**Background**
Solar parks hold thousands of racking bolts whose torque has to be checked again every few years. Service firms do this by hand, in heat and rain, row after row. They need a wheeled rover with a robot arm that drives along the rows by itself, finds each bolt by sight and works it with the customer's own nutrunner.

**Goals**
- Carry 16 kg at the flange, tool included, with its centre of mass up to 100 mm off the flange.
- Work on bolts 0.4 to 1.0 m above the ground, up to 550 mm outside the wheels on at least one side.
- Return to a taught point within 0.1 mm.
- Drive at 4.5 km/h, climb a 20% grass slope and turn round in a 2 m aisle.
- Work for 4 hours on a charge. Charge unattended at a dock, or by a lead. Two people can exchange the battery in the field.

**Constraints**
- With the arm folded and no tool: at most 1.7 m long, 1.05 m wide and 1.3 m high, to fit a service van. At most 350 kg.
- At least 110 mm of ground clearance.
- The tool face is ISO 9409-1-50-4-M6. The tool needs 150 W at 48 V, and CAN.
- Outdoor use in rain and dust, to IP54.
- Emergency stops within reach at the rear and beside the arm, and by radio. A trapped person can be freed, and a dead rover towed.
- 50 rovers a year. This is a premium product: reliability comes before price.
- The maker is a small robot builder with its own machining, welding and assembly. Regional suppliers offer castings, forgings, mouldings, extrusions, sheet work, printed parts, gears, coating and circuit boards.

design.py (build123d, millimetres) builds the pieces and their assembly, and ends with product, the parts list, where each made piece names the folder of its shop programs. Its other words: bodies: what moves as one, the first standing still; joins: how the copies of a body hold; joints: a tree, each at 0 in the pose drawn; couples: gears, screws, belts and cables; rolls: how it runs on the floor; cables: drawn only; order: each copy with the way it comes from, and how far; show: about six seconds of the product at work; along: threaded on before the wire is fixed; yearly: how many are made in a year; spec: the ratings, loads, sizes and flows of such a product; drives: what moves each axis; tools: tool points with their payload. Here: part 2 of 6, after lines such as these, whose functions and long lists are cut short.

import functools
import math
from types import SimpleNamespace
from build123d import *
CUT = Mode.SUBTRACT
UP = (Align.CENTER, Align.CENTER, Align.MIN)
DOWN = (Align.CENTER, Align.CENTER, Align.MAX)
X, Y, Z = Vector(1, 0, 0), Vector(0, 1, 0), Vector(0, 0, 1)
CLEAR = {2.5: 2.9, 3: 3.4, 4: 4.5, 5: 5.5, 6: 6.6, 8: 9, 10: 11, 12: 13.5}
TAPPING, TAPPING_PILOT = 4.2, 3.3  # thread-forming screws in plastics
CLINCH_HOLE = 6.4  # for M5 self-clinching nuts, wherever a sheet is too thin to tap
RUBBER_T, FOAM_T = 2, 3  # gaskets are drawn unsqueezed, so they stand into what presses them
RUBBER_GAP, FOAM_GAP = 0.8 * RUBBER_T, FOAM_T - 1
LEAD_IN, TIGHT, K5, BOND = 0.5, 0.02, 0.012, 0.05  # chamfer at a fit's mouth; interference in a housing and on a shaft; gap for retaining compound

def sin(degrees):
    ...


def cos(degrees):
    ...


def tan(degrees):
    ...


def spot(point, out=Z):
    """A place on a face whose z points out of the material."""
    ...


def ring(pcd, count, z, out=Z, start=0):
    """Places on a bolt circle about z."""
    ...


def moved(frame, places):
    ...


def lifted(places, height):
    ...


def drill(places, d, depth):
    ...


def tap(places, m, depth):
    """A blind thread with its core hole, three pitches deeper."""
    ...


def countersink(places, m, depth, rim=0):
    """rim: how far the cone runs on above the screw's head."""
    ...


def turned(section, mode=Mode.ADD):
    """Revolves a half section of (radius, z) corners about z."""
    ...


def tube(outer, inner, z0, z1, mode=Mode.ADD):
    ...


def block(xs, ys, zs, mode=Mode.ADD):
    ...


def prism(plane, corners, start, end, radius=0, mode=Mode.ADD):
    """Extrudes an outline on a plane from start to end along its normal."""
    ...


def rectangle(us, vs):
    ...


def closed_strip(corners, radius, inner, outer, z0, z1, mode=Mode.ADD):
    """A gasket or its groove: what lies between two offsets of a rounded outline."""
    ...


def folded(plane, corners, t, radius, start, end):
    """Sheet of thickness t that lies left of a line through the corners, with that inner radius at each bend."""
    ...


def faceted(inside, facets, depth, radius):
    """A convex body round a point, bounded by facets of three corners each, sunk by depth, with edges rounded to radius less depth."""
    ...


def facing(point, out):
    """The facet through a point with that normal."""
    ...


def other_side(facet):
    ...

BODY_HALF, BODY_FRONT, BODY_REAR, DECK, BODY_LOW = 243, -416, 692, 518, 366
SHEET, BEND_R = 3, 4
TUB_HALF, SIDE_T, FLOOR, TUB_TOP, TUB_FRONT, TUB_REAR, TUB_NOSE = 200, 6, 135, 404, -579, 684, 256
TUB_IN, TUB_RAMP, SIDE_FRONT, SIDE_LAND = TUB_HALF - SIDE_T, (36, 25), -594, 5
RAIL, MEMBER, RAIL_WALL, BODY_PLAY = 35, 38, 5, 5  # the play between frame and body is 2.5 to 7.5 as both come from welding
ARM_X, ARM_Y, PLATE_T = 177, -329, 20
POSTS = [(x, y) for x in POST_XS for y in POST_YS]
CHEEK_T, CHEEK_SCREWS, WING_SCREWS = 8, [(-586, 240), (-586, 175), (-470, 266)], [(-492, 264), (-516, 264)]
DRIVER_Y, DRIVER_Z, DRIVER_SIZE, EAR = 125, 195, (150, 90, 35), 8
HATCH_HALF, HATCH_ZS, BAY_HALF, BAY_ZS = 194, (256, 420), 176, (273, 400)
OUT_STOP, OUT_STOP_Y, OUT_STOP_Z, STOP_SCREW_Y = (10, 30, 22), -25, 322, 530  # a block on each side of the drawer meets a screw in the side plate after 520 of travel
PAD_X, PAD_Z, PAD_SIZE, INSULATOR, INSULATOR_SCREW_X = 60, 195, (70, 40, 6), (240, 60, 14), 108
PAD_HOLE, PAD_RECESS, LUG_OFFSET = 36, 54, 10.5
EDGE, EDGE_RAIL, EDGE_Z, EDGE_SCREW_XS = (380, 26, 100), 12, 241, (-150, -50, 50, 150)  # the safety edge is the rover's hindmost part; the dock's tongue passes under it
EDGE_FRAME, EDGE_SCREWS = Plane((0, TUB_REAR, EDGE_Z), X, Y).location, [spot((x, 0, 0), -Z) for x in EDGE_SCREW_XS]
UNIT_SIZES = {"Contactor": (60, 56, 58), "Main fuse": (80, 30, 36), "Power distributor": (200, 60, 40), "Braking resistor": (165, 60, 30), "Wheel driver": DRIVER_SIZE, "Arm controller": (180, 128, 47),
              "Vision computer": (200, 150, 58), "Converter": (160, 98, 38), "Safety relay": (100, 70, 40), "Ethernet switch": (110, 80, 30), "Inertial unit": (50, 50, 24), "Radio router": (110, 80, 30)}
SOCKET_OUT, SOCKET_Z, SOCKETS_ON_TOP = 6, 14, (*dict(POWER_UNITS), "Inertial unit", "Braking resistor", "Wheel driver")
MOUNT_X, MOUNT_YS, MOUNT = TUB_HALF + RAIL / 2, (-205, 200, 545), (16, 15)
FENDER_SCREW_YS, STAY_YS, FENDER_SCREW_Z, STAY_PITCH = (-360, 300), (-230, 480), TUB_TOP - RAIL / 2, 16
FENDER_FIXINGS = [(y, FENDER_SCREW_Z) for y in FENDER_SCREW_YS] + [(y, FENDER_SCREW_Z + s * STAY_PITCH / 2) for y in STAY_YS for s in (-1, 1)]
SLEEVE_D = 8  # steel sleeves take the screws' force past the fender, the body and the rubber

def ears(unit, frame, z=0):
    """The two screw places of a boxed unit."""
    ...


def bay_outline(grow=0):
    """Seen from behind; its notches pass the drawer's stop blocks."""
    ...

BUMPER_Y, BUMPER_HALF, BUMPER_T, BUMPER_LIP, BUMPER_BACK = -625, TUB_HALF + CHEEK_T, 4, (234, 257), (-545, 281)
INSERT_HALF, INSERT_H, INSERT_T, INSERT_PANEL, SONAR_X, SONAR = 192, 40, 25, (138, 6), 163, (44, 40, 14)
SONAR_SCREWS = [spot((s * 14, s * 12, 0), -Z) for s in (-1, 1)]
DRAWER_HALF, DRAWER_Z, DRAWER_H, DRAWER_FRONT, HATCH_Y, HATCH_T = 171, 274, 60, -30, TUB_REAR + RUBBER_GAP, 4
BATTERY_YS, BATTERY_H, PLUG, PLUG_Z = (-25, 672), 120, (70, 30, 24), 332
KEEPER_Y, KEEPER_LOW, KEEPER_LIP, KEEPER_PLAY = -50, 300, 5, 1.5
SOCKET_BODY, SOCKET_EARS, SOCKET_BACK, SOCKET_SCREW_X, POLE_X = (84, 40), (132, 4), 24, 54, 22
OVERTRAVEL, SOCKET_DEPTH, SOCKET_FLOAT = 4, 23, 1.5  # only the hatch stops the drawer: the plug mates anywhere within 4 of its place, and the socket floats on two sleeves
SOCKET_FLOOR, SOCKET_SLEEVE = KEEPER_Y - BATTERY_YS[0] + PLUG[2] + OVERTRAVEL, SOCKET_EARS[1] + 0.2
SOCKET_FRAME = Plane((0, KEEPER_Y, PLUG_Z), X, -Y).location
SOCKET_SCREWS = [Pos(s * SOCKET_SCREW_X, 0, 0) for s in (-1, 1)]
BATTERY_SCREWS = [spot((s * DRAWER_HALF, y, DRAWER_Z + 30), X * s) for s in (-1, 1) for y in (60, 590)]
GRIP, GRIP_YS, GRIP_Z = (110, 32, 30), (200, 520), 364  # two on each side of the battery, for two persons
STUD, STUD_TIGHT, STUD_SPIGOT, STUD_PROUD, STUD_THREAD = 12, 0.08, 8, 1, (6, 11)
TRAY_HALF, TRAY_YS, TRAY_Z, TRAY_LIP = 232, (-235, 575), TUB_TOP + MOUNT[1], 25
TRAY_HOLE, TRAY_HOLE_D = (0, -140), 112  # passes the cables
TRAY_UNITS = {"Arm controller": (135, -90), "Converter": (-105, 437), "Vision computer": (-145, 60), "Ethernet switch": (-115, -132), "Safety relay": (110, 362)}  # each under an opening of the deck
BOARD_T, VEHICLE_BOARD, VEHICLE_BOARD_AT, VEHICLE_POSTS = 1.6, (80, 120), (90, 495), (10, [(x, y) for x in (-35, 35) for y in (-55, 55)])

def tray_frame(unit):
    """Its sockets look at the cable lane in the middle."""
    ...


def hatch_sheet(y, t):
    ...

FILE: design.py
def make_battery_keeper():
    """Carries the socket that the battery slides into; its lip keeps the battery's front end down."""
    top, (w, h), room = DRAWER_Z + 2 * SHEET + BATTERY_H + KEEPER_PLAY, SOCKET_BODY, SOCKET_FLOAT + 0.5
    with BuildPart() as keeper:
        folded(Plane.YZ, [(KEEPER_LIP, top), (KEEPER_Y, top), (KEEPER_Y, KEEPER_LOW)], SHEET, BEND_R, -TUB_IN, TUB_IN)
        prism(Plane(SOCKET_FRAME), rectangle((-w / 2 - room, w / 2 + room), (-h / 2 - room, h / 2 + room)), -SHEET, 0, 2, CUT)
        drill(moved(SOCKET_FRAME, SOCKET_SCREWS), CLINCH_HOLE, SHEET)
    return keeper.part


def make_battery_socket():
    (w, h), (length, t), mouth, play, funnel = SOCKET_BODY, SOCKET_EARS, SOCKET_FLOOR - SOCKET_DEPTH, 0.5, 3
    with BuildPart() as socket:
        prism(Plane.XY, rectangle((-w / 2, w / 2), (-h / 2, h / 2)), mouth, SOCKET_BACK, 3)
        prism(Plane.XY, rectangle((-length / 2, length / 2), (-10, 10)), 0, t, 3)
        for z, gap in ((mouth, play + funnel), (mouth + funnel, play), (SOCKET_FLOOR, play)):
            with BuildSketch(Plane.XY.offset(z)):
                Rectangle(PLUG[0] + 2 * gap, PLUG[1] + 2 * gap)
        loft(ruled=True, mode=CUT)
        drill(lifted(SOCKET_SCREWS, t), SLEEVE_D + 2 * SOCKET_FLOAT, t)
        for x, d in ((-POLE_X, 9.5), (0, 4.5), (POLE_X, 9.5)):  # the cables end in crimped pins, which slide in the plug
            drill([Pos(x, 0, SOCKET_BACK)], d, SOCKET_BACK - SOCKET_FLOOR)
    return socket.part


def make_socket_sleeve():
    return washer(SLEEVE_D, 5.3, SOCKET_SLEEVE)


def make_hatch_gasket():
    with BuildPart() as gasket:
        hatch_sheet(HATCH_Y - RUBBER_T, RUBBER_T)
        prism(Plane.XZ, bay_outline(1), -HATCH_Y, RUBBER_T - HATCH_Y, 3, CUT)
    return gasket.part


def make_battery():
    half, low = DRAWER_HALF - SHEET, DRAWER_Z + SHEET
    with BuildPart() as pack:
        prism(Plane.XZ, rectangle((-half, half), (low, low + BATTERY_H)), -BATTERY_YS[1], -BATTERY_YS[0], 6)
        block((-PLUG[0] / 2, PLUG[0] / 2), (BATTERY_YS[0] - PLUG[2], BATTERY_YS[0]), (PLUG_Z - PLUG[1] / 2, PLUG_Z + PLUG[1] / 2))
        drill(lifted(BATTERY_SCREWS, -SHEET), 6, 12)
        for y in GRIP_YS:
            for xs in ((-half, GRIP[2] - half), (half - GRIP[2], half)):
                prism(Plane.YZ, rectangle((y - GRIP[0] / 2, y + GRIP[0] / 2), (GRIP_Z - GRIP[1] / 2, GRIP_Z + GRIP[1] / 2)), *xs, 12, CUT)
    return pack.part


def make_charge_insulator():
    length, height, t = INSULATOR
    with BuildPart() as insulator:
        Box(length, height, t, align=UP)
        for x in (-PAD_X, PAD_X):
            prism(Plane.XY, rectangle((x - PAD_SIZE[0] / 2 - 0.2, x + PAD_SIZE[0] / 2 + 0.2), (-PAD_SIZE[1] / 2 - 0.2, PAD_SIZE[1] / 2 + 0.2)), t - 3, t, 5.2, CUT)
            drill([Pos(x, 0, t)], STUD, t)
            drill([spot((x, 0, 0), -Z)], PAD_RECESS, FOAM_GAP)
        drill([Pos(s * INSULATOR_SCREW_X, 0, t) for s in (-1, 1)], 10, 6)
        drill([Pos(s * INSULATOR_SCREW_X, 0, t) for s in (-1, 1)], CLEAR[5], t)
    return insulator.part


def make_contact_gasket():
    return washer(PAD_RECESS + 0.5, PAD_HOLE + 2, FOAM_T)


def make_cable_lug():
    with BuildPart() as lug:
        with BuildSketch():
            SlotCenterPoint((LUG_OFFSET / 3, 0), (0, 0), 12)
            Circle(3.2, mode=CUT)
        extrude(amount=1)
        with Locations((LUG_OFFSET, 0, 0)):
            Cylinder(3.5, 20, align=UP)
    return lug.part


def make_charge_contact():
    length, height, t = PAD_SIZE
    with BuildPart() as contact:
        prism(Plane.XY, rectangle((-length / 2, length / 2), (-height / 2, height / 2)), 0, t, 5)
        drill([Pos(0, 0, t)], STUD_SPIGOT, t)
    return contact.part


STUD_SHOULDER = FOAM_GAP + 3 - INSULATOR[2] - STUD_PROUD


def make_contact_stud():
    """Brazed into the contact, whose back lies at z = 0. The lug is clamped on its shoulder, which stands proud of the insulator: no plastic lies in the joint."""
    r, spigot, thread, end, c = (STUD + STUD_TIGHT) / 2, (STUD_SPIGOT - 0.1) / 2, STUD_THREAD[0] / 2, STUD_SHOULDER - STUD_THREAD[1], LEAD_IN
    with BuildPart() as stud:
        turned([(0, PAD_SIZE[2]), (spigot, PAD_SIZE[2]), (spigot, 0), (r, 0), (r, STUD_SHOULDER + 0.3), (r - 0.3, STUD_SHOULDER), (thread, STUD_SHOULDER), (thread, end + c), (thread - c, end), (0, end)])
    return stud.part


def make_electronics_tray():
    """Folded up on all four edges."""
    line = lambda a, b: [(a, TRAY_Z + TRAY_LIP), (a, TRAY_Z), (b, TRAY_Z), (b, TRAY_Z + TRAY_LIP)]
    top, r = TRAY_Z + SHEET, BEND_R + SHEET
    with BuildPart() as tray:
        folded(Plane.YZ, line(*TRAY_YS), SHEET, BEND_R, r - TRAY_HALF, TRAY_HALF - r)
        folded(Plane.XZ, line(-TRAY_HALF, TRAY_HALF), SHEET, BEND_R, r - TRAY_YS[1], -TRAY_YS[0] - r)
        drill([Pos(s * MOUNT_X, y, top) for s in (-1, 1) for y in MOUNT_YS], CLEAR[5], SHEET)
        drill([Pos(*TRAY_HOLE, top)], TRAY_HOLE_D, SHEET)
        drill([p for unit in TRAY_UNITS for p in ears(unit, tray_frame(unit))], CLINCH_HOLE, SHEET)
        drill([Pos(VEHICLE_BOARD_AT[0] + x, VEHICLE_BOARD_AT[1] + y, top) for x, y in VEHICLE_POSTS[1]], 3, SHEET)
    return tray.part


def make_rubber_mount():
    with BuildPart() as mount:
        Cylinder(MOUNT[0] / 2, MOUNT[1], align=UP)
        Cylinder(2.5, 8, align=DOWN)
        drill([Pos(0, 0, MOUNT[1])], 5, 6.5)
    return mount.part


def make_vehicle_board():
    with BuildPart() as board:
        Box(*VEHICLE_BOARD, BOARD_T, align=UP)
        drill([Pos(x, y, BOARD_T) for x, y in VEHICLE_POSTS[1]], 3.2, BOARD_T)
    return board.part


def boxed_unit(name, ribs=0):
    """A bought case with two ears and a row of sockets, on its +y side or on top."""
    length, width, height = UNIT_SIZES[name]
    with BuildPart() as unit:
        prism(Plane.XY, rectangle((-length / 2, length / 2), (-width / 2, width / 2)), 0, height, 4)
        prism(Plane.XY, rectangle((-length / 2 - 2 * EAR, length / 2 + 2 * EAR), (-10, 10)), 0, SHEET, 4)
        for k in range(ribs):
            y = (k + 1) * width / (ribs + 1) - width / 2
            block((-length / 2, length / 2), (y - 3, y + 3), (height - 7, height), CUT)
        if name in SOCKETS_ON_TOP:
            block((8 - length / 2, length / 2 - 8), (width / 2 - SOCKET_Z - 7, width / 2 - SOCKET_Z + 7), (height - 7, height + SOCKET_OUT))
        else:
            block((8 - length / 2, length / 2 - 8), (width / 2, width / 2 + SOCKET_OUT), (SOCKET_Z - 7, SOCKET_Z + 7))
        drill(ears(name, Pos(0, 0, SHEET)), CLEAR[5], SHEET)
    return unit.part


# ---------------------------------------------------------------- thermoformed covers
SKIN, SKIN_R, DRAFT, RIM_GAP = 2.5, 6, 3, 0.1  # wall after forming, outer edge radius, draft, play at a trimmed rim
FENDER_TOP, FENDER_EDGE, FENDER_LOW, LIP_LEAN = 425, 452, 288, 6
FENDER_BAND, BAND_FOOT, BAND_YS = (436, 453), 266, (-345, 650)
ARCH_REAR, ARCH_FRONT, ARCH_SWEEP = (136, 532), (-513, -164), 140  # y of the arches' corners; their edges run back toward the body
VALLEY_YS, VALLEY_Z, VALLEY_X, VALLEY_WALL = (-92, 40), 316, 292, (356, 410)
TAIL_Y, TAIL_Z, TAIL_SWEEP, TAIL_LOW, TAIL_CUT, LIP_CUT = 584, 325, 156, 319, 106, 206
CREASE_Y, WING_ZS = -445, (413, 406)  # heights of the seam to the nose, inside and outside
PAD_T, POD_FOAM, WASHER_T = 1, 1.5, 1.2  # gap under the camera pods and the fenders, and what is squeezed into it
SKIRT_X = BODY_HALF + PAD_T
FENDER_FRAME = Pos(SKIRT_X, 0, FENDER_LOW - 11) * Rot(0, -DRAFT, 0)  # the fender is formed leaning, so that its inner skirt has draft
POD_CABLE_Z = 412
SKIRT_LAND = 1.2  # trimmed off the skirt's foot, where it lies while the arches are routed
FENDER_HOLE, STAY, STAY_T, STAY_TAPE = 11, (185, 50, 25), 5, (20, 2)  # the holes let the fender grow in the sun; reach and widths of a stay
STAY_TOP = FENDER_TOP - SKIN - STAY_TAPE[1] - FENDER_SCREW_Z
ARCH_CUTS = [[(22, -30), (180, 117), (499, 117), (594, -30)], [(-81, -30), (-183, 117), (-440, 117), (-560, 92), (-560, -30)]]  # lower edge of the lip, 18 clear of the tread
VALLEY_R = 1.7  # the sheet bridges the sharp corner at the valley's rear end
ARCH_R, STEP_R = 8, 6  # left by the router


def lip_x(z):
    return FENDER_EDGE + (FENDER_TOP - z) * tan(LIP_LEAN)


def fender_body(depth):
    """The left fender as a solid, sunk by depth, in the rover's coordinates."""
    top, skirt = facing((0, 0, FENDER_TOP), Z), facing((SKIRT_X, 0, 0), X)
    lip, floor = facing((FENDER_EDGE, 0, FENDER_TOP), (1, 0, tan(LIP_LEAN))), facing((0, 0, FENDER_LOW - 40), Z)
    tail = [(FENDER_EDGE, ARCH_REAR[1], FENDER_TOP), (lip_x(TAIL_Z), TAIL_Y, TAIL_Z), (BODY_HALF, ARCH_REAR[1] + TAIL_SWEEP, FENDER_TOP)]
    flanks = [[(FENDER_EDGE, y, FENDER_TOP), (lip_x(VALLEY_Z), low, VALLEY_Z), (BAND_FOOT, y + ARCH_SWEEP, FENDER_TOP)] for y, low in ((ARCH_FRONT[1], VALLEY_YS[0]), (ARCH_REAR[0], VALLEY_YS[1]))]
    crease = [(FENDER_EDGE, CREASE_Y, FENDER_TOP), (FENDER_EDGE, ARCH_FRONT[0], WING_ZS[1]), (BODY_HALF, BODY_FRONT, WING_ZS[0])]
    ends = [facing((0, y, 0), Y) for y in (-230, 340)]
    slope = [(lip_x(VALLEY_Z), 0, VALLEY_Z), (lip_x(VALLEY_Z), 1, VALLEY_Z), (VALLEY_X + 5, 0, VALLEY_WALL[0])]
    wall = [(VALLEY_X + 5, 0, VALLEY_WALL[0]), (VALLEY_X + 5, 1, VALLEY_WALL[0]), (VALLEY_X, 0, VALLEY_WALL[1])]
    ledge = [(VALLEY_X, 0, VALLEY_WALL[1]), (VALLEY_X, 1, VALLEY_WALL[1]), (BAND_FOOT, 0, FENDER_TOP - 2)]
    band = [(BAND_FOOT, 0, FENDER_TOP), (BAND_FOOT, 1, FENDER_TOP), (SKIRT_X + 13, 0, FENDER_BAND[1])]
    band_ends = [facing((0, y, z), out) for y, z, out in zip(BAND_YS, FENDER_BAND, ((0, -1, 2), (0, 3, 1)))]
    band_top = [(0, BAND_YS[0], FENDER_BAND[0]), (1, BAND_YS[0], FENDER_BAND[0]), (0, BAND_YS[1], FENDER_BAND[1])]
    with BuildPart() as body:
        add(faceted((350, 350, 350), [top, skirt, lip, floor, tail, flanks[1]], depth, SKIN_R))
        add(faceted((350, -300, 350), [top, skirt, lip, floor, crease, flanks[0], facing((0, ARCH_FRONT[0] - 20, FENDER_TOP), (0, -1, 0.2))], depth, SKIN_R))
        add(faceted((350, 0, 290), [slope, skirt, lip, floor, *ends], depth, SKIN_R))
        add(faceted((270, 0, 350), [wall, ledge, skirt, floor, *ends], depth, SKIN_R))
        add(faceted((255, 0, 420), [band, skirt, band_top, facing((0, 0, 395), Z), *band_ends], depth, SKIN_R))
    return body.part


def wing_seam(side, gap):
    """The line of the seam between the nose and a fender, moved back by gap, seen from above."""
    a, b = Vector(side * BODY_HALF, BODY_FRONT), Vector(side * FENDER_EDGE, ARCH_FRONT[0])
    return a + Y * gap, a + (b - a) * 1.2 + Y * gap


def fender_seam():
    return [(FENDER_FRAME.inverse() * Pos(p.X, p.Y, WING_ZS[1])).position for p in wing_seam(1, 1)]


@functools.cache
def fender(side):
    own, (a, b) = FENDER_FRAME.inverse(), fender_seam()
    with BuildPart() as shell:
        add(fender_body(0).moved(own))
        fillet(shell.edges().sort_by_distance((own * Pos(VALLEY_X, ARCH_REAR[0] + ARCH_SWEEP / 2, sum(VALLEY_WALL) / 2)).position)[0], VALLEY_R)
        add(fender_body(SKIN).moved(own), mode=CUT)
        split(bisect_by=Plane.XY)
        prism(Plane.XY, [(-20, a.Y), (a.X + 6, a.Y), (b.X, b.Y), (b.X, -700), (-20, -700)], -1, 200, mode=CUT)
        split(bisect_by=Plane.YZ.offset(SKIRT_LAND))
        for arch in ARCH_CUTS:
            prism(Plane.YZ, arch, LIP_CUT, 260, ARCH_R, CUT)
        block((TAIL_CUT, 260), (ARCH_REAR[1], 800), (-1, TAIL_LOW - FENDER_LOW), CUT)
        drill([own * spot((SKIRT_X + SKIN, y, z), X) for y, z in FENDER_FIXINGS], FENDER_HOLE, SKIN + 1)
        drill([own * spot((SKIRT_X + SKIN, STOP_SCREW_Y, OUT_STOP_Z), X)], 20, SKIN + 1)
        pod_holes(own * pod_frames(1)[2], SKIN)
        drill([own * spot((SKIRT_X + SKIN + 0.5, VALLEY_POD[0] + 3, POD_CABLE_Z), X)], 10, SKIN + 1)
        if side < 0:
            mirror(about=Plane.YZ, mode=Mode.REPLACE)
    return shell.part


def make_left_fender():
    return fender(1)


def make_right_fender():
    return fender(-1)


def make_fender_stay():
    """Screwed to the rail through the fender's skirt; x runs outward from the skirt, z up from the middle of the rail"""
    reach, root, tip = STAY
    with BuildPart() as stay:
        folded(Plane.XZ, [(reach, STAY_TOP), (0, STAY_TOP), (0, -RAIL / 2)], STAY_T, STAY_T, -root / 2, root / 2)
        for s in (-1, 1):
            prism(Plane.XY, [(4 * STAY_T, s * root / 2), (reach, s * tip / 2), (reach, s * root / 2)], 0, STAY_TOP, mode=CUT)
        drill([spot((STAY_T, 0, s * STAY_PITCH / 2), X) for s in (-1, 1)], CLEAR[5], STAY_T)
    return stay.part


def make_stay_tape():
    with BuildPart() as tape:
        block((5 * STAY_T, STAY[0]), (-STAY_TAPE[0] / 2, STAY_TAPE[0] / 2), (STAY_TOP, STAY_TOP + STAY_TAPE[1]))
    return tape.part


def make_fender_sleeve():
    return washer(SLEEVE_D, 5.3, SKIRT_X + SKIN - TUB_HALF - RAIL)


def make_large_washer():
    return washer(15, 5.3, 1)


NOSE_LOW, NOSE_STEP, NOSE_CORNER, NOSE_CREASE = 288, (315, 330, 303), [(422, 303), (470, 342)], 322  # the corner stands 15 clear of the tread
WING_TOP, WING_IN, WING_OUT, WING_SIDE = (WING_ZS[0], 400), (117, -572), (436, -530), (454, ARCH_FRONT[0])
SNOUT_Y, SNOUT_HALF, SNOUT_TOP, SNOUT_LOW, SNOUT_LEAN = -666, (128, 116), 454, (319, 326), 3  # its top leans by the draft
STEREO_Z, STEREO_RECESS, STEREO_WINDOW, STEREO_DEPTH, STEREO_BASE = 390, (154, 62, 16), (132, 42), 8, 88
SNOUT_FRAME = Pos(0, BODY_FRONT, SNOUT_TOP) * Rot(SNOUT_LEAN, 0, 0)
LIDAR_FRAME = SNOUT_FRAME * Pos(0, -146, 0)
LIDAR_SCREWS = ring(70, 4, 0, -Z, 45)
LAMP_X, LAMP_Z, LAMP_SIZE, LAMP_SCREW_X, LENS_X = 338, 356, (100, 40, 12), 61, 27
BEZEL_HALF, BEZEL_H, BEZEL_T, BEZEL_RAKE, BEZEL_FLUTE = 78, 62, 16, 14, (-65, 30, 4)  # the flute beside the lamp: place, length, width


def lamp_frame(side):
    """On the wing's front; x runs toward the wheel."""
    along = Vector(side * (WING_OUT[0] - WING_IN[0]), WING_OUT[1] - WING_IN[1]).normalized()
    at = Vector(side * WING_IN[0], WING_IN[1], LAMP_Z) + along * ((LAMP_X - WING_IN[0]) / abs(along.X))
    return Plane(at, along, along.cross(Z) * side).location


def nose_body(depth):
    (xi, yi), (xo, yo), (xs, ys) = WING_IN, WING_OUT, WING_SIDE
    back = facing((0, BODY_FRONT + 30, 0), Y)
    wing = [[(xi, yi, 0), (xi, yi, 1), (xo, yo, 0)], [(xi, yi, NOSE_CREASE), (xo, yo, NOSE_CREASE), (xi, yi + 9, NOSE_LOW)], [(xo, yo, WING_TOP[1]), (xs, ys, WING_TOP[1]), (xo - 9, yo - 1, NOSE_LOW)],
            [(xs, ys, WING_TOP[1]), (xs + 6, BODY_FRONT, WING_TOP[1]), (xs - 11, ys, NOSE_LOW)]]
    top = [(0, BODY_FRONT, WING_TOP[0]), (1, BODY_FRONT, WING_TOP[0]), (0, yi, WING_TOP[1])]
    cheek = [(SNOUT_HALF[0], BODY_FRONT, SNOUT_TOP), (SNOUT_HALF[1], SNOUT_Y, SNOUT_TOP), (SNOUT_HALF[1] + 7, SNOUT_Y, SNOUT_LOW[1])]
    corner = [(SNOUT_HALF[1] + 1, SNOUT_Y + 7, SNOUT_TOP), (SNOUT_HALF[1] - 7, SNOUT_Y, SNOUT_TOP), (SNOUT_HALF[1], SNOUT_Y, SNOUT_LOW[1])]
    snout = [facing(SNOUT_FRAME.position, (0, -sin(SNOUT_LEAN), cos(SNOUT_LEAN))), facing((0, SNOUT_Y, 0), Y), [(0, yi, SNOUT_LOW[0]), (1, yi, SNOUT_LOW[0]), (0, SNOUT_Y, SNOUT_LOW[1])], back]
    bevel = 0.6
    with BuildPart() as body:
        add(faceted((0, -480, 350), [*wing, *map(other_side, wing), top, back, facing((0, yi, NOSE_LOW - 15), (0, -0.06, -1))], depth, SKIN_R))
        add(faceted((0, -550, 400), [*snout, cheek, other_side(cheek), corner, other_side(corner)], depth, SKIN_R))
        for sunk in (-1, STEREO_DEPTH + depth):  # recess for the stereo camera
            grow = 2 * (depth * math.hypot(1, bevel) - sunk * bevel)
            with BuildSketch(Plane((0, SNOUT_Y + sunk, STEREO_Z), X, -Y)):
                RectangleRounded(STEREO_RECESS[0] + grow, STEREO_RECESS[1] + grow, STEREO_RECESS[2] + grow / 2)
        loft(mode=CUT)
        for sunk, radius in ((depth, SKIN_R - depth), (STEREO_DEPTH + depth, 1.5 + depth)):
            fillet(body.edges().filter_by(lambda e: abs(e.center().Y - SNOUT_Y - sunk) < 0.01 and abs(e.center().X) < 90 and abs(e.center().Z - STEREO_Z) < 40), radius)
    return body.part


def nose_step(side):
    """Cut away over the wheel, seen from the front."""
    low, high, z = NOSE_STEP
    return [(side * (2 * low - high), 2 * NOSE_LOW - z), (side * high, z), *((side * x, rise) for x, rise in NOSE_CORNER), (side * NOSE_CORNER[1][0], 2 * NOSE_LOW - z)]


def make_nose():
    with BuildPart() as nose:
        add(nose_body(0))
        add(nose_body(SKIN), mode=CUT)
        block((-500, 500), (-700, BODY_FRONT - RIM_GAP), (NOSE_LOW, 500), Mode.INTERSECT)
        for side in (-1, 1):
            a, b = wing_seam(side, 0)
            prism(Plane.XY, [(a.X, a.Y), (b.X, b.Y), (b.X, a.Y)], NOSE_LOW, 500, mode=CUT)
            prism(Plane.XZ, nose_step(side), 400, 600, STEP_R, CUT)
            drill([lamp_frame(side) * Pos(x, 0, 1) for x in (-LAMP_SCREW_X, LAMP_SCREW_X)], 4.8, SKIN + 2)
            drill([lamp_frame(side) * Pos(0, 0, 1)], 12, SKIN + 2)
        with BuildSketch(Plane((0, SNOUT_Y, STEREO_Z), X, -Y)):
            SlotOverall(STEREO_WINDOW[0] + 1, STEREO_WINDOW[1] + 1)
        extrude(amount=-20, mode=CUT)
        drill(moved(LIDAR_FRAME, lifted(LIDAR_SCREWS, SKIN + 1)), CLEAR[4], SKIN + 2)
        drill([LIDAR_FRAME * Pos(0, 0, 1)], 20, SKIN + 2)
    return nose.part


def wing_bracket(side):
    """Bonded behind the wing's front and screwed to the bumper's cheek."""
    slope = (WING_OUT[1] - WING_IN[1]) / (WING_OUT[0] - WING_IN[0])
    behind_wall = lambda x: (x, WING_IN[1] + (x - WING_IN[0]) * slope + SKIN * math.hypot(1, slope))
    back, front, low, neck, shelf, top = WING_SCREWS[0][0] + 10, WING_SCREWS[1][0] - 12, WING_SCREWS[0][1] - 10, NOSE_LOW - 8, NOSE_CREASE + 4, 385
    with BuildPart() as bracket:
        folded(Plane.XY, [(BUMPER_HALF, back), behind_wall(BUMPER_HALF), behind_wall(BUMPER_HALF + 54)], SHEET, BEND_R, low, top)
        prism(Plane.YZ, [(back, low), (back, neck), (front - 7, top), (WING_IN[1], top), (WING_IN[1], shelf), (front - 17, shelf), (front, neck), (front, low)], 0, LAMP_X, mode=Mode.INTERSECT)
        drill([spot((BUMPER_HALF + SHEET, y, z), X) for y, z in WING_SCREWS], CLEAR[6] + 0.4, SHEET)
        if side < 0:
            mirror(about=Plane.YZ, mode=Mode.REPLACE)
    return bracket.part


def make_left_wing_bracket():
    return wing_bracket(1)


def make_right_wing_bracket():
    return wing_bracket(-1)


def lamp_bezel(side):
    h, w, t = BEZEL_H / 2, BEZEL_HALF, BEZEL_T
    with BuildPart() as bezel:
        for z, less in ((0, 0), (t - 5, 1), (t, 6)):
            with BuildSketch(Plane.XY.offset(z)) as outline:
                Polygon((less - w, less - h + 2), (w - BEZEL_RAKE + 6 - less, less - h), (w + 6 - less, h - less), (less - w, h - less - 2), align=None)
                fillet(outline.vertices(), 4)
        loft(ruled=True)
        prism(Plane.XY, rectangle((-LAMP_SIZE[0] / 2 - 0.3, LAMP_SIZE[0] / 2 + 0.3), (-LAMP_SIZE[1] / 2 - 0.3, LAMP_SIZE[1] / 2 + 0.3)), 0, LAMP_SIZE[2], 3, CUT)
        prism(Plane.XY, rectangle((2 - LAMP_SIZE[0] / 2, LAMP_SIZE[0] / 2 - 2), (2 - LAMP_SIZE[1] / 2, LAMP_SIZE[1] / 2 - 2)), 0, t, 3, CUT)
        with BuildSketch(Plane.XY.offset(t)):
            with Locations((BEZEL_FLUTE[0], 0)):
                SlotOverall(*BEZEL_FLUTE[1:], rotation=90)
        extrude(amount=-1, mode=CUT)
        drill([spot((x, 0, 0), -Z) for x in (-LAMP_SCREW_X, LAMP_SCREW_X)], TAPPING_PILOT, 13)
        if side < 0:
            mirror(about=Plane.XZ, mode=Mode.REPLACE)
    return bezel.part


def make_left_bezel():
    return lamp_bezel(1)


def make_right_bezel():
    return lamp_bezel(-1)


def make_lamp():
    length, height, t = LAMP_SIZE
    with BuildPart() as lamp:
        prism(Plane.XY, rectangle((-length / 2, length / 2), (-height / 2, height / 2)), 0, t, 3)
        tube(22, 17, t, t + 2)
    return lamp.part


def lens(d, rise):
    with BuildPart() as dome:
        with BuildSketch(Plane.XZ):
            with BuildLine():
                Polyline((0, rise), (0, 0), (d / 2, 0), (d / 2, 1))
                RadiusArc((d / 2, 1), (0, rise), -((d / 2) ** 2 + (rise - 1) ** 2) / (2 * (rise - 1)))
            make_face()
        revolve(axis=Axis.Z)
    return dome.part


def make_white_lens():
    return lens(24, 7)


def make_red_lens():
    return lens(20, 7)


BRACKET_HALF, BRACKET_Y, BRACKET_SCREW_Z, STEREO_SCREW_X, BRACKET_SCREW_X, NOSE_CABLE_Z = 85, -625, 428, 50, 60, 421
STEREO_FRAME = Plane((0, BRACKET_Y, STEREO_Z), X, -Y).location
STEREO_SCREWS = [spot((s * STEREO_SCREW_X, 0, 0), -Z) for s in (-1, 1)]
BRACKET_SCREWS = [spot((s * BRACKET_SCREW_X, BODY_FRONT + SHEET, BRACKET_SCREW_Z), Y) for s in (-1, 1)]
STEREO_T = BRACKET_Y - SNOUT_Y - STEREO_DEPTH + 4


def make_sensor_bracket():
    under = lambda y: (y, SNOUT_TOP - SKIN / cos(SNOUT_LEAN) + (y - BODY_FRONT) * tan(SNOUT_LEAN))
    with BuildPart() as bracket:
        folded(Plane.YZ, [(BODY_FRONT, 400), under(BODY_FRONT), under(BRACKET_Y), (BRACKET_Y, STEREO_Z - 22)], SHEET, BEND_R, -BRACKET_HALF, BRACKET_HALF)
        drill(lifted(BRACKET_SCREWS, -SHEET), CLINCH_HOLE, SHEET)
        drill([spot((0, BODY_FRONT, NOSE_CABLE_Z), Y), STEREO_FRAME], 20, SHEET)
        drill(moved(STEREO_FRAME, lifted(STEREO_SCREWS, SHEET)), CLEAR[4], SHEET)
        drill(moved(LIDAR_FRAME, lifted(LIDAR_SCREWS, SKIN + SHEET + 1)), CLEAR[4], SHEET + 2)
        drill([LIDAR_FRAME], 20, SKIN + SHEET + 1)
    return bracket.part


def make_stereo_camera():
    with BuildPart() as camera:
        with BuildSketch():
            SlotOverall(*STEREO_WINDOW)
        extrude(amount=STEREO_T)
        for x in (-STEREO_BASE / 2, STEREO_BASE / 2):
            with Locations((x, 0, STEREO_T)):
                Cylinder(18, 3, align=UP)
            drill([Pos(x, 0, STEREO_T + 3)], 28, 3)
        drill(STEREO_SCREWS, 4, 10)
    return camera.part


def make_stereo_lens():
    return lens(22, 4)


LIDAR_R, LIDAR_H = 49, 76


def make_lidar():
    r = LIDAR_R
    with BuildPart() as lidar:
        turned([(0, 0), (r, 0), (r, 20), (r - 2, 22), (r - 4, 22), (r - 4, LIDAR_H - 16), (r - 1, LIDAR_H - 15), (r - 1, LIDAR_H - 12), (0, LIDAR_H - 12)])
        drill(LIDAR_SCREWS, 4, 10)
    return lidar.part


def make_lidar_top():
    r = LIDAR_R
    with BuildPart() as top:
        turned([(0, LIDAR_H - 12), (r, LIDAR_H - 12), (r, LIDAR_H - 8), (r - 1.5, LIDAR_H - 7), (r - 1.5, LIDAR_H), (0, LIDAR_H)])
        fillet(top.edges().group_by(Axis.Z)[-1], 4)
        drill(ring(68, 4, LIDAR_H, start=45), 4, 1)
    return top.part


# ---------------------------------------------------------------- upper body and what stands on it
LID_HALF, LID_YS, LID_T, LID_BEVEL, NOTCH = 197, (-386, 192), 12, 4, [(-64, -358), (-2, -198)]
LID_TOP = DECK + LID_T
LID_SCREWS = [(-160, -318), (-160, -150), (95, -180), (160, 160), (-100, 181)]
STIFFENER, STIFFENER_X, STIFFENER_YS, DECK_SCREW_YS = (20, 8), 205, (-240, 678), (-219, -170, 203, 298, 550, 666)  # bars under the deck's screws
TIE_Y, TIE_SCREW_X, TIE_HALF = 660, 88, 150
HATCH_NOTCH, SEAM_BREAK = (HATCH_HALF + 1.5, HATCH_ZS[1] + 2), 0.3  # half width and top of the rear wall's notch; the break on the edges at the welded corners
FRONT_OPENING, REAR_OPENING, OPENING_R = [(-144, -338), (-24, -338), (-24, -164), (144, -164), (144, 136), (-144, 136)], rectangle((-116, 116), (350, 540)), 15
LID_GROOVE, POST_HOLE, ARM_HOLE = (2, 8), 36, 60
DECK_SCREWS = [(s * STIFFENER_X, y) for s in (-1, 1) for y in (DECK_SCREW_YS[s > 0], *DECK_SCREW_YS[2:])] + [(s * TIE_SCREW_X, TIE_Y) for s in (-1, 1)]

HUMP_HALF, HUMP_YS, HUMP_H, HUMP_INSET, HUMP_SCREWS = 182, (288, 604), 17.5, 32, [(-132, 450), (132, 450), (0, 556), (0, 333)]
HATCH_PLATE_HALF, HATCH_PLATE_YS, HATCH_GAP = 142, (324, 568), HUMP_H - SKIN - SHEET
REAR_CAMERA_AT, REAR_CAMERA = (-80, 470), (70, 34, 42)
TOWER_XS, TOWER_YS, TOWER_TOP, TOWER_LEAN, TOWER_RAKE, TOWER_CORNER = (-178, 90), (-122, 172), 696, 4.5, 19, 24
ANTENNA_AT, ANTENNA, ROOF_SCREW_PITCH, ROOF_SCREW_Y = (-100, 50), (58, 36), 120, 138
SHELF_T, SHELF_YS, SHELF_SCREW_YS, SHELF_SCREW_Z = SHEET, (-40, 150), (-20, 115), 681  # shelf under the roof
CLIP, CLIP_SCREW_X = (21, 13, 50), 4.8
CLIP_BORE, CLIP_NOTCH_Z = 7.6, 28  # the screw's counterbore is open to the sloping face from that height, so that no thin lip is left
NEST_AT, NEST_R, NEST_H = (-66, -292), 66, 9
ROUTER_AT, LID_HOLE, LID_HOLE_D = (-60, 60), (-40, -55), 50
WHIP, WHIP_FRAME = (22, 14, 10, 86), Pos(35, -62, LID_TOP)  # the radio stop's antenna stands on the lid, its ground plane, and looks through the plastic tower
POD_H, POD_PLAN, POD_LENS, POD_CAMERA = 42, [(-36, 0), (26, 0), (26, 5), (5, 36), (-36, 25)], 24, 14
POD_SCREWS = [spot((-22, s * 11, 0), -Z) for s in (-1, 1)]
WALL_PODS, VALLEY_POD = [(-366, 483), (476, 486)], (142, 383)
WALL_SENSOR_AT, WALL_SENSOR = (-118, 490), (28, 30, 12)
PANEL_Z, SIDE_PANEL_Z, PANEL_HOLE = 468, 483, 22.3  # the controls on the rear wall, and those on the left wall within reach of the arm
PANEL = [*((name, spot((x, BODY_REAR, PANEL_Z), Y)) for name, x in (("Stop button", -150), ("Key switch", -50), ("Dock camera", 0), ("Start button", 50), ("Service socket", 150))),
         *((name, spot((BODY_HALF, y, SIDE_PANEL_Z), X)) for name, y in (("Joint selector", -215), ("Release button", -165), ("Stop button", 40)))]
PAIR = lambda pitch: [spot((s * pitch / 2, 0, 0), -Z) for s in (-1, 1)]
WALL_SENSOR_FRAME = Plane((WALL_SENSOR_AT[0], BODY_FRONT, WALL_SENSOR_AT[1]), X, -Y).location


def pod_frames(side):
    """z out of the wall, x forward: two on the body, one on the fender."""
    lean = Vector(5, 0, VALLEY_WALL[0] - VALLEY_WALL[1]).normalized()
    x = VALLEY_X + 5 * (VALLEY_WALL[1] - VALLEY_POD[1]) / (VALLEY_WALL[1] - VALLEY_WALL[0])
    return [*(Plane((side * BODY_HALF, y, z), -Y, X * side).location for y, z in WALL_PODS), Plane((side * x, *VALLEY_POD), -Y, (-side * lean.Z, 0, lean.X)).location]


def pod_holes(frame, t):
    drill(moved(frame, lifted(POD_SCREWS, t + 0.5)), 4.8, t + 1)
    drill([frame * Pos(-3, 0, 0.5)], 10, t + 1)


def folded_body():
    t, r, half = SHEET, BEND_R + SHEET, BODY_HALF
    on_deck = lambda points: [Pos(x, y, DECK) for x, y in points]
    with BuildPart() as body:
        folded(Plane.XZ, [(half, BODY_LOW), (half, DECK), (-half, DECK), (-half, BODY_LOW)], t, BEND_R, r - BODY_REAR, -BODY_FRONT - r)
        folded(Plane.YZ, [(BODY_REAR, BODY_LOW), (BODY_REAR, DECK), (BODY_FRONT, DECK), (BODY_FRONT, BODY_LOW)], t, BEND_R, r - half, half - r)
        for s in (-1, 1):  # the walls close the corners below the bends
            block((s * (half - t), s * half), (BODY_FRONT + t + 0.5, BODY_REAR - t - 0.5), (BODY_LOW, DECK - r - 2))
        for ys in ((BODY_FRONT, BODY_FRONT + t), (BODY_REAR - t, BODY_REAR)):
            block((-half, half), ys, (BODY_LOW, DECK - r - 2))
        block((-HATCH_NOTCH[0], HATCH_NOTCH[0]), (BODY_REAR - t, BODY_REAR), (BODY_LOW, HATCH_NOTCH[1]), CUT)
        for opening in (FRONT_OPENING, REAR_OPENING):
            prism(Plane.XY, opening, DECK - t, DECK, OPENING_R, CUT)
        drill(on_deck(POSTS), POST_HOLE, t)
        drill(on_deck([(ARM_X, ARM_Y)]), ARM_HOLE, t)
        drill(on_deck(LID_SCREWS + HUMP_SCREWS), CLINCH_HOLE, t)
        drill(on_deck(DECK_SCREWS), CLEAR[5], t)
        for side in (-1, 1):
            drill([spot((side * half, y, z), X * side) for y, z in FENDER_FIXINGS], SLEEVE_D + 1, t)
            for frame in pod_frames(side)[:2]:
                pod_holes(frame, t)
            drill([spot((side * half, VALLEY_POD[0] + 3, POD_CABLE_Z), X * side)], 10, t)
        drill([at for _, at in PANEL], PANEL_HOLE, t)
        drill(BRACKET_SCREWS, CLEAR[5], t)
        drill([spot((0, BODY_FRONT + t, NOSE_CABLE_Z), Y)], 20, t)
        drill(moved(WALL_SENSOR_FRAME, lifted(PAIR(20), t)), CLEAR[3], t)
        drill([WALL_SENSOR_FRAME], 7, t)
    return body.part


def make_upper_body():
    """The outer edges along the four upright seams are broken by hand; the seams are TIG welded, and a ball corner is welded in above each."""
    r = BEND_R + SHEET

    def on_seam(edge):
        x, y, z = edge.center()
        from_side, from_end = BODY_HALF - abs(x), min(y - BODY_FRONT, BODY_REAR - y)
        return min(from_side, from_end) < 0.01 and max(from_side, from_end) < r - 1 and BODY_LOW + 1 < z < DECK - r

    with BuildPart() as body:
        add(folded_body())
        chamfer(body.edges().filter_by(on_seam), SEAM_BREAK)
    return body.part


def make_ball_corner():
    """About the point where the axes of two bends meet; it fills the quarter of +x and +y."""
    with BuildPart() as corner:
        with BuildSketch(Plane.XZ):
            with BuildLine():
                Polyline((BEND_R, 0), (BEND_R, -2), (BEND_R + SHEET, -2), (BEND_R + SHEET, 0))
                RadiusArc((BEND_R + SHEET, 0), (0, BEND_R + SHEET), -BEND_R - SHEET)
                Line((0, BEND_R + SHEET), (0, BEND_R))
                RadiusArc((0, BEND_R), (BEND_R, 0), BEND_R)
            make_face()
        revolve(axis=Axis.Z, revolution_arc=90)
    return corner.part


def make_deck_stiffener():
    with BuildPart() as bar:
        block((-STIFFENER[0] / 2, STIFFENER[0] / 2), STIFFENER_YS, (-STIFFENER[1], 0))
        drill([Pos(0, y, 0) for y in DECK_SCREW_YS], 5, STIFFENER[1])
    return bar.part


def make_deck_tie():
    with BuildPart() as bar:
        block((-TIE_HALF, TIE_HALF), (-STIFFENER[0] / 2, STIFFENER[0] / 2), (-STIFFENER[1], 0))
        drill([Pos(s * TIE_SCREW_X, 0, 0) for s in (-1, 1)], 5, STIFFENER[1])
    return bar.part


def clip_frames():
    """On the lid against the tower's foot; y looks away from the wall."""
    return [Pos(x, y, LID_TOP) * Rot(0, 0, a) for x, y, a in ((TOWER_XS[0], -15, 90), (TOWER_XS[0] + 18, TOWER_YS[1], 0), (TOWER_XS[1] - 30, TOWER_YS[1], 0), (TOWER_XS[1], -72, -90))]


CLIP_FOOT = Pos(CLIP_SCREW_X, CLIP[1] / 2, 0)
CLIP_BACK = spot((-CLIP_SCREW_X, -22 * tan(TOWER_LEAN), 22), (0, -cos(TOWER_LEAN), -sin(TOWER_LEAN)))
NEST_SCREWS = [Pos(NEST_AT[0], NEST_AT[1] + s * 22, LID_TOP) for s in (-1, 1)]


def make_deck_lid():
    (xa, ya), (xb, yb) = NOTCH
    with BuildPart() as lid:
        prism(Plane.XY, [(-LID_HALF, LID_YS[0]), (xa, LID_YS[0]), (xa, ya), (xb, ya), (xb, yb), (LID_HALF, yb), (LID_HALF, LID_YS[1]), (-LID_HALF, LID_YS[1])], DECK, LID_TOP, 9)
        chamfer(lid.edges().group_by(Axis.Z)[-1], LID_BEVEL)
        countersink([Pos(x, y, LID_TOP) for x, y in LID_SCREWS], 5, LID_T)
        drill([Pos(*LID_HOLE, LID_TOP)], LID_HOLE_D, LID_T)
        tap([frame * CLIP_FOOT for frame in clip_frames()], 4, 7.5)
        tap(NEST_SCREWS + ears("Radio router", Pos(*ROUTER_AT, LID_TOP)) + [WHIP_FRAME], 5, 6.5)
        closed_strip(FRONT_OPENING, OPENING_R, *LID_GROOVE, DECK, DECK + FOAM_GAP, CUT)
    return lid.part


def make_lid_gasket():
    with BuildPart() as gasket:
        closed_strip(FRONT_OPENING, OPENING_R, LID_GROOVE[0] + 0.5, LID_GROOVE[1] - 0.5, DECK + FOAM_GAP - FOAM_T, DECK + FOAM_GAP)
    return gasket.part


def tower_body(depth):
    (x0, x1), (y0, y1), lean = TOWER_XS, TOWER_YS, tan(TOWER_LEAN)
    walls = [facing((x0, 0, LID_TOP), (-1, 0, lean)), facing((x1, 0, LID_TOP), (1, 0, lean)), facing((0, y1, LID_TOP), (0, 1, lean)), facing((0, y0, LID_TOP), (0, -1, tan(TOWER_RAKE)))]
    corners = [facing((x - s * TOWER_CORNER, y0, LID_TOP), (s, -1, lean + tan(TOWER_RAKE) - 0.05)) for x, s in ((x0, -1), (x1, 1))]
    return faceted((-40, 20, 600), [*walls, *corners, facing((0, 0, TOWER_TOP), Z), facing((0, 0, LID_TOP - 20), Z)], depth, SKIN_R)


def tower_wall(side, z, sunk=0):
    """x of the side wall at that height."""
    return TOWER_XS[side > 0] - side * ((z - LID_TOP) * tan(TOWER_LEAN) + sunk / cos(TOWER_LEAN))


SHELF_SCREWS = [spot((tower_wall(s, SHELF_SCREW_Z), y, SHELF_SCREW_Z), (s, 0, tan(TOWER_LEAN))) for s in (-1, 1) for y in SHELF_SCREW_YS]
ROOF_SCREWS = [Pos(sum(TOWER_XS) / 2 + s * ROOF_SCREW_PITCH / 2, ROOF_SCREW_Y, TOWER_TOP) for s in (-1, 1)]
ANTENNA_FRAME = Pos(*ANTENNA_AT, TOWER_TOP)


def make_tower():
    with BuildPart() as tower:
        add(tower_body(0))
        add(tower_body(SKIN), mode=CUT)
        split(bisect_by=Plane.XY.offset(LID_TOP + FOAM_GAP))
        drill(SHELF_SCREWS + ROOF_SCREWS, CLEAR[5], SKIN)
        drill(moved(ANTENNA_FRAME, lifted(PAIR(36), SKIN)), CLEAR[4], SKIN)
        drill([ANTENNA_FRAME], 12, SKIN)
        drill([frame * CLIP_BACK * Pos(0, 0, SKIN) for frame in clip_frames()], 4.8, SKIN)
    return tower.part


def make_tower_gasket():
    (x0, x1), (y0, y1), c = TOWER_XS, TOWER_YS, TOWER_CORNER
    with BuildPart() as gasket:
        closed_strip([(x0 + c, y0), (x1 - c, y0), (x1, y0 + c), (x1, y1), (x0, y1), (x0, y0 + c)], SKIN_R + 1.5, -6.5, -0.5, LID_TOP, LID_TOP + FOAM_T)
    return gasket.part


def make_ground_plane():
    """Stiffens the tower's roof and lies under the antenna."""
    top, low = TOWER_TOP - SKIN, SHELF_SCREW_Z - 12
    with BuildPart() as shelf:
        folded(Plane.XZ, [(tower_wall(s, z, SKIN), z) for s, z in ((1, low), (1, top), (-1, top), (-1, low))], SHELF_T, BEND_R, -SHELF_YS[1], -SHELF_YS[0])
        drill(lifted(SHELF_SCREWS + ROOF_SCREWS, -SKIN), CLINCH_HOLE, SHELF_T)
        drill(moved(ANTENNA_FRAME, lifted(PAIR(36), SKIN + SHELF_T)), CLEAR[4], SHELF_T)
        drill([ANTENNA_FRAME], 12, SKIN + SHELF_T)
    return shelf.part


def make_tower_clip():
    width, t, height = CLIP
    with BuildPart() as clip:
        prism(Plane.YZ, [(0, 0), (t, 0), (t, 24), (t - 7, height), (-height * tan(TOWER_LEAN), height)], -width / 2, width / 2)
        drill([CLIP_FOOT * Pos(0, 0, height)], CLIP_BORE, height - 10)
        block((CLIP_SCREW_X - CLIP_BORE / 2, CLIP_SCREW_X + CLIP_BORE / 2), (t / 2, t), (CLIP_NOTCH_Z, height), CUT)
        drill([CLIP_FOOT * Pos(0, 0, height)], CLEAR[4], height)
        drill([CLIP_BACK], TAPPING_PILOT, 13)
    return clip.part


def make_antenna():
    size, height = ANTENNA
    with BuildPart() as antenna:
        prism(Plane.XY, rectangle((-size / 2, size / 2), (-size / 2, size / 2)), 0, height, 7)
        chamfer(antenna.edges().group_by(Axis.Z)[-1], 3)
        drill(PAIR(36), 4, 10)
    return antenna.part


def make_stop_antenna():
    foot, foot_h, rod, height = WHIP
    with BuildPart() as whip:
        turned([(0, -5), (2.5, -5), (2.5, 0), (foot / 2, 0), (foot / 2, foot_h), (rod / 2, foot_h + 4), (rod / 2 - 1, height), (0, height)])
    return whip.part


def hump_body(depth):
    rise = HUMP_INSET / HUMP_H
    walls = [facing((s * HUMP_HALF, 0, DECK), (s, 0, rise)) for s in (-1, 1)] + [facing((0, y, DECK), (0, s, rise)) for y, s in zip(HUMP_YS, (-1, 1))]
    return faceted((0, 450, DECK), [*walls, facing((0, 0, DECK + HUMP_H), Z), facing((0, 0, DECK - 20), Z)], depth, SKIN_R)


REAR_CAMERA_FRAME = Pos(*REAR_CAMERA_AT, DECK + HUMP_H)


def make_rear_hatch():
    with BuildPart() as hatch:
        add(hump_body(0))
        add(hump_body(SKIN), mode=CUT)
        # trimmed, so that it doesn't end in a feather edge
        block((SKIN - HUMP_HALF, HUMP_HALF - SKIN), (HUMP_YS[0] + SKIN, HUMP_YS[1] - SKIN), (DECK + RIM_GAP, TOWER_TOP), Mode.INTERSECT)
        drill([Pos(x, y, DECK + HUMP_H) for x, y in HUMP_SCREWS], CLEAR[5], SKIN)
        drill(moved(REAR_CAMERA_FRAME, lifted(PAIR(40), SKIN)), CLEAR[4], SKIN)
        drill([REAR_CAMERA_FRAME], 10, SKIN)
    return hatch.part


def make_hatch_plate():
    """Bonded under the rear hatch with elastic sealant; it, not the plastic, squeezes the seal"""
    top = DECK + HATCH_GAP + SHEET
    with BuildPart() as plate:
        prism(Plane.XY, rectangle((-HATCH_PLATE_HALF, HATCH_PLATE_HALF), HATCH_PLATE_YS), top - SHEET, top, 20)
        drill([Pos(x, y, top) for x, y in HUMP_SCREWS], CLEAR[5], SHEET)
        drill(moved(REAR_CAMERA_FRAME, lifted(PAIR(40), SKIN + SHEET)), CLEAR[4], SHEET)
        drill([REAR_CAMERA_FRAME], 10, SKIN + SHEET)
    return plate.part


def make_rear_seal():
    """Squeezed from 15 to 12 between the deck and the hatch's plate; drawn without its hollow"""
    with BuildPart() as seal:
        closed_strip(REAR_OPENING, OPENING_R, 0.5, 9.5, DECK - 1.5, DECK + HATCH_GAP + 1.5)
    return seal.part


def bush(hole, bore, length):
    """A rubber sleeve, 0.4 tight in its hole, pushed in up to its flange."""
    with BuildPart() as part:
        turned([(bore / 2, -length), (hole / 2 + 0.2, -length), (hole / 2 + 0.2, 0), (hole / 2 + 2, 0), (hole / 2 + 2, 1.5), (bore / 2 + 0.5, 1.5), (bore / 2, 1)])
    return part.part


def make_hatch_spacer():
    with BuildPart() as spacer:
        tube(10, 5.3, 0, HATCH_GAP)
    return spacer.part


def make_deck_camera():
    length, width, height = REAR_CAMERA
    with BuildPart() as camera:
        prism(Plane.XY, rectangle((-length / 2, length / 2), (-width / 2, width / 2)), 0, height, 5)
        chamfer(camera.edges().group_by(Axis.Z)[-1], 2)
        for x, d in ((-15, 26), (18, 22)):
            drill([spot((x, -width / 2, height / 2), -Y)], d, 2)
            drill([spot((x, -width / 2, height / 2), -Y)], d / 2, 5)
        drill(PAIR(40), 4, 10)
    return camera.part


def make_tool_nest():
    """Takes a socket or the tool's nose while the rover drives."""
    with BuildPart() as nest:
        for z, r in ((0, NEST_R), (NEST_H, NEST_R - 3)):
            with BuildSketch(Plane.XY.offset(z)) as outline:
                RegularPolygon(r, 6, rotation=30)
                fillet(outline.vertices(), 12)
        loft()
        turned([(0, 3), (38, 3), (44, NEST_H), (0, NEST_H)], CUT)
        drill([Pos(0, s * 22, NEST_H) for s in (-1, 1)], CLEAR[5], NEST_H)
    return nest.part


POD_FACE = spot((Vector(POD_PLAN[2][0], 0, POD_PLAN[2][1]) + Vector(POD_PLAN[3][0], 0, POD_PLAN[3][1])) / 2, (POD_PLAN[3][1] - POD_PLAN[2][1], 0, POD_PLAN[2][0] - POD_PLAN[3][0]))


def make_camera_pod():
    with BuildPart() as pod:
        prism(Plane.XZ, POD_PLAN, -POD_H / 2, POD_H / 2)
        chamfer(pod.edges().filter_by(lambda e: e.center().Z > 6), 2)
        drill([POD_FACE], POD_LENS + 0.4, POD_CAMERA + 2)
        prism(Plane.XY, rectangle((-12, 6), (-6, 6)), 0, 20, 2, CUT)
        drill(POD_SCREWS, TAPPING_PILOT, 15)
    return pod.part


def make_pod_gasket():
    with BuildPart() as gasket:
        prism(Plane.XY, rectangle((POD_PLAN[0][0], POD_PLAN[1][0]), (-POD_H / 2, POD_H / 2)), PAD_T - POD_FOAM, PAD_T, 2)
        pod_holes(Pos(0, 0, PAD_T), POD_FOAM)
    return gasket.part


def make_fender_washer():
    return washer(15, SLEEVE_D, WASHER_T)


def make_pod_camera():
    with BuildPart() as camera:
        turned([(0, -POD_CAMERA - 2), (POD_LENS / 2, -POD_CAMERA - 2), (POD_LENS / 2, -1), (POD_LENS / 2 - 3, -1), (POD_LENS / 2 - 4, -2), (0, -2)])
    return camera.part


def make_bumper_sensor():
    with BuildPart() as sensor:
        prism(Plane.XY, rectangle((-SONAR[0] / 2, SONAR[0] / 2), (-SONAR[1] / 2, SONAR[1] / 2)), 0, SONAR[2], 2)
        turned([(0, SONAR[2] - 3), (10, SONAR[2] - 3), (14, SONAR[2]), (0, SONAR[2])], CUT)
        drill(SONAR_SCREWS, 3, 8)
    return sensor.part


def make_safety_edge():
    """A hollow rubber profile with a contact strip in its tip; it gives 60 before it is solid."""
    (length, height, depth), wall = EDGE, 2
    with BuildPart() as edge:
        for less, mode in ((0, Mode.ADD), (wall, CUT)):
            with BuildSketch(Plane.YZ.offset(less - length / 2)) as outline:
                Polygon(*rectangle((less - height / 2, height / 2 - less), (EDGE_RAIL + less, depth - less)), align=None)
                fillet(outline.vertices().group_by(Axis.Y)[-1], height / 2 - less - 1)
            extrude(amount=length - 2 * less, dir=X, mode=mode)
    return edge.part


def make_edge_rail():
    with BuildPart() as rail:
        Box(*EDGE[:2], EDGE_RAIL, align=UP)
        drill(EDGE_SCREWS, 5, 9)
    return rail.part


def make_rain_sensor():
    with BuildPart() as sensor:
        Box(*WALL_SENSOR, align=UP)
        chamfer(sensor.edges().group_by(Axis.Z)[-1], 2)
        drill(PAIR(20), 3, 8)
    return sensor.part


def panel_body(collar):
    """A 22 mm operator with its contact block."""
    with BuildPart() as body:
        turned([(0, -42), (10.5, -42), (10.5, -16), (11, -16), (11, 0), (14.75, 0), (14.75, collar), (0, collar)])
    return body.part


def make_stop_button():
    return panel_body(11)


def make_stop_head():
    with BuildPart() as head:
        turned([(0, 11), (9, 11), (9, 20), (20, 20), (20, 31), (15, 37), (0, 39)])
    return head.part


def make_key_switch():
    with BuildPart() as switch:
        add(panel_body(14))
        block((-1.2, 1.2), (-5, 5), (6, 14), CUT)
    return switch.part


def make_start_button():
    return panel_body(9)


def make_release_button():
    """Sunk in a guard, so that only a fingertip works it."""
    with BuildPart() as button:
        add(panel_body(16))
        drill([Pos(0, 0, 16)], 24, 8)
    return button.part


def make_joint_selector():
    return make_key_switch()


def make_dock_camera():
    with BuildPart() as camera:
        add(panel_body(6))
        turned([(0, 4), (7, 4), (11, 6), (0, 6)], CUT)
    return camera.part


def make_service_socket():
    """With its cap on."""
    with BuildPart() as inlet:
        add(panel_body(20))
        chamfer(inlet.edges().group_by(Axis.Z)[-1], 2)
    return inlet.part


def make_panel_nut():
    with BuildPart() as nut:
        with BuildSketch():
            RegularPolygon(13.5, 8, major_radius=False)
            Circle(11, mode=CUT)
        extrude(amount=6)
    return nut.part


# ---------------------------------------------------------------- the arm
# A joint's z runs from its housing's output face to its cap, and x along its branch.
ARM_TURN, SHOULDER_ANGLE, FOREARM_ANGLE, TOOL_TURN = 22, 51, -56, 7
UPPER_ARM, FOREARM, FOREARM_OFFSET = 515, 402, 168
CAP_SLANT, CAP_GASKET, CAP_GAP, CAP_GRIP, SEAM_GAP, BAND_T, HEAD_SINK, SPIGOT_PLAY = 7, 1, 0.8, 9, 1, 0.5, 0.3, 0.1
FACE_GROOVE = (1.5, 5, 2.5)  # for the lip seal in each turning gap: land outside it, width, depth

# Motor, brake, encoders and board: one set for the three large joints, one for the wrist
# slot: floor, width and ends of the cable way. clip: groove's diameter and width, thickness and height of a DIN 471 circlip. bus, motor: x and y of a terminal, and how far its angled lug is turned inward.
# signals: radii of the sockets for CAN in, CAN out and brake. rises: radii at which the bus, the motor's and the brake's leads pass the board's edge. notches: floor and width of the ways for the first two
M4_TERMINAL = SimpleNamespace(name="M4", m=4, body=10, pins=(8.87, 3), hole=4.3, amps=85, ring=(9, 1), barrel=(7, 8.5), straight=9.5, angled=13, wire=10)  # Wuerth REDCUBE 74650094 and its ring lugs
M3_TERMINAL = SimpleNamespace(name="M3", m=3, body=7, pins=(5.87, 2), hole=3.2, amps=50, ring=(6, 0.8), barrel=(4.2, 5), straight=7.5, angled=9.5, wire=2.5)  # Wuerth REDCUBE 74650073 and its ring lugs
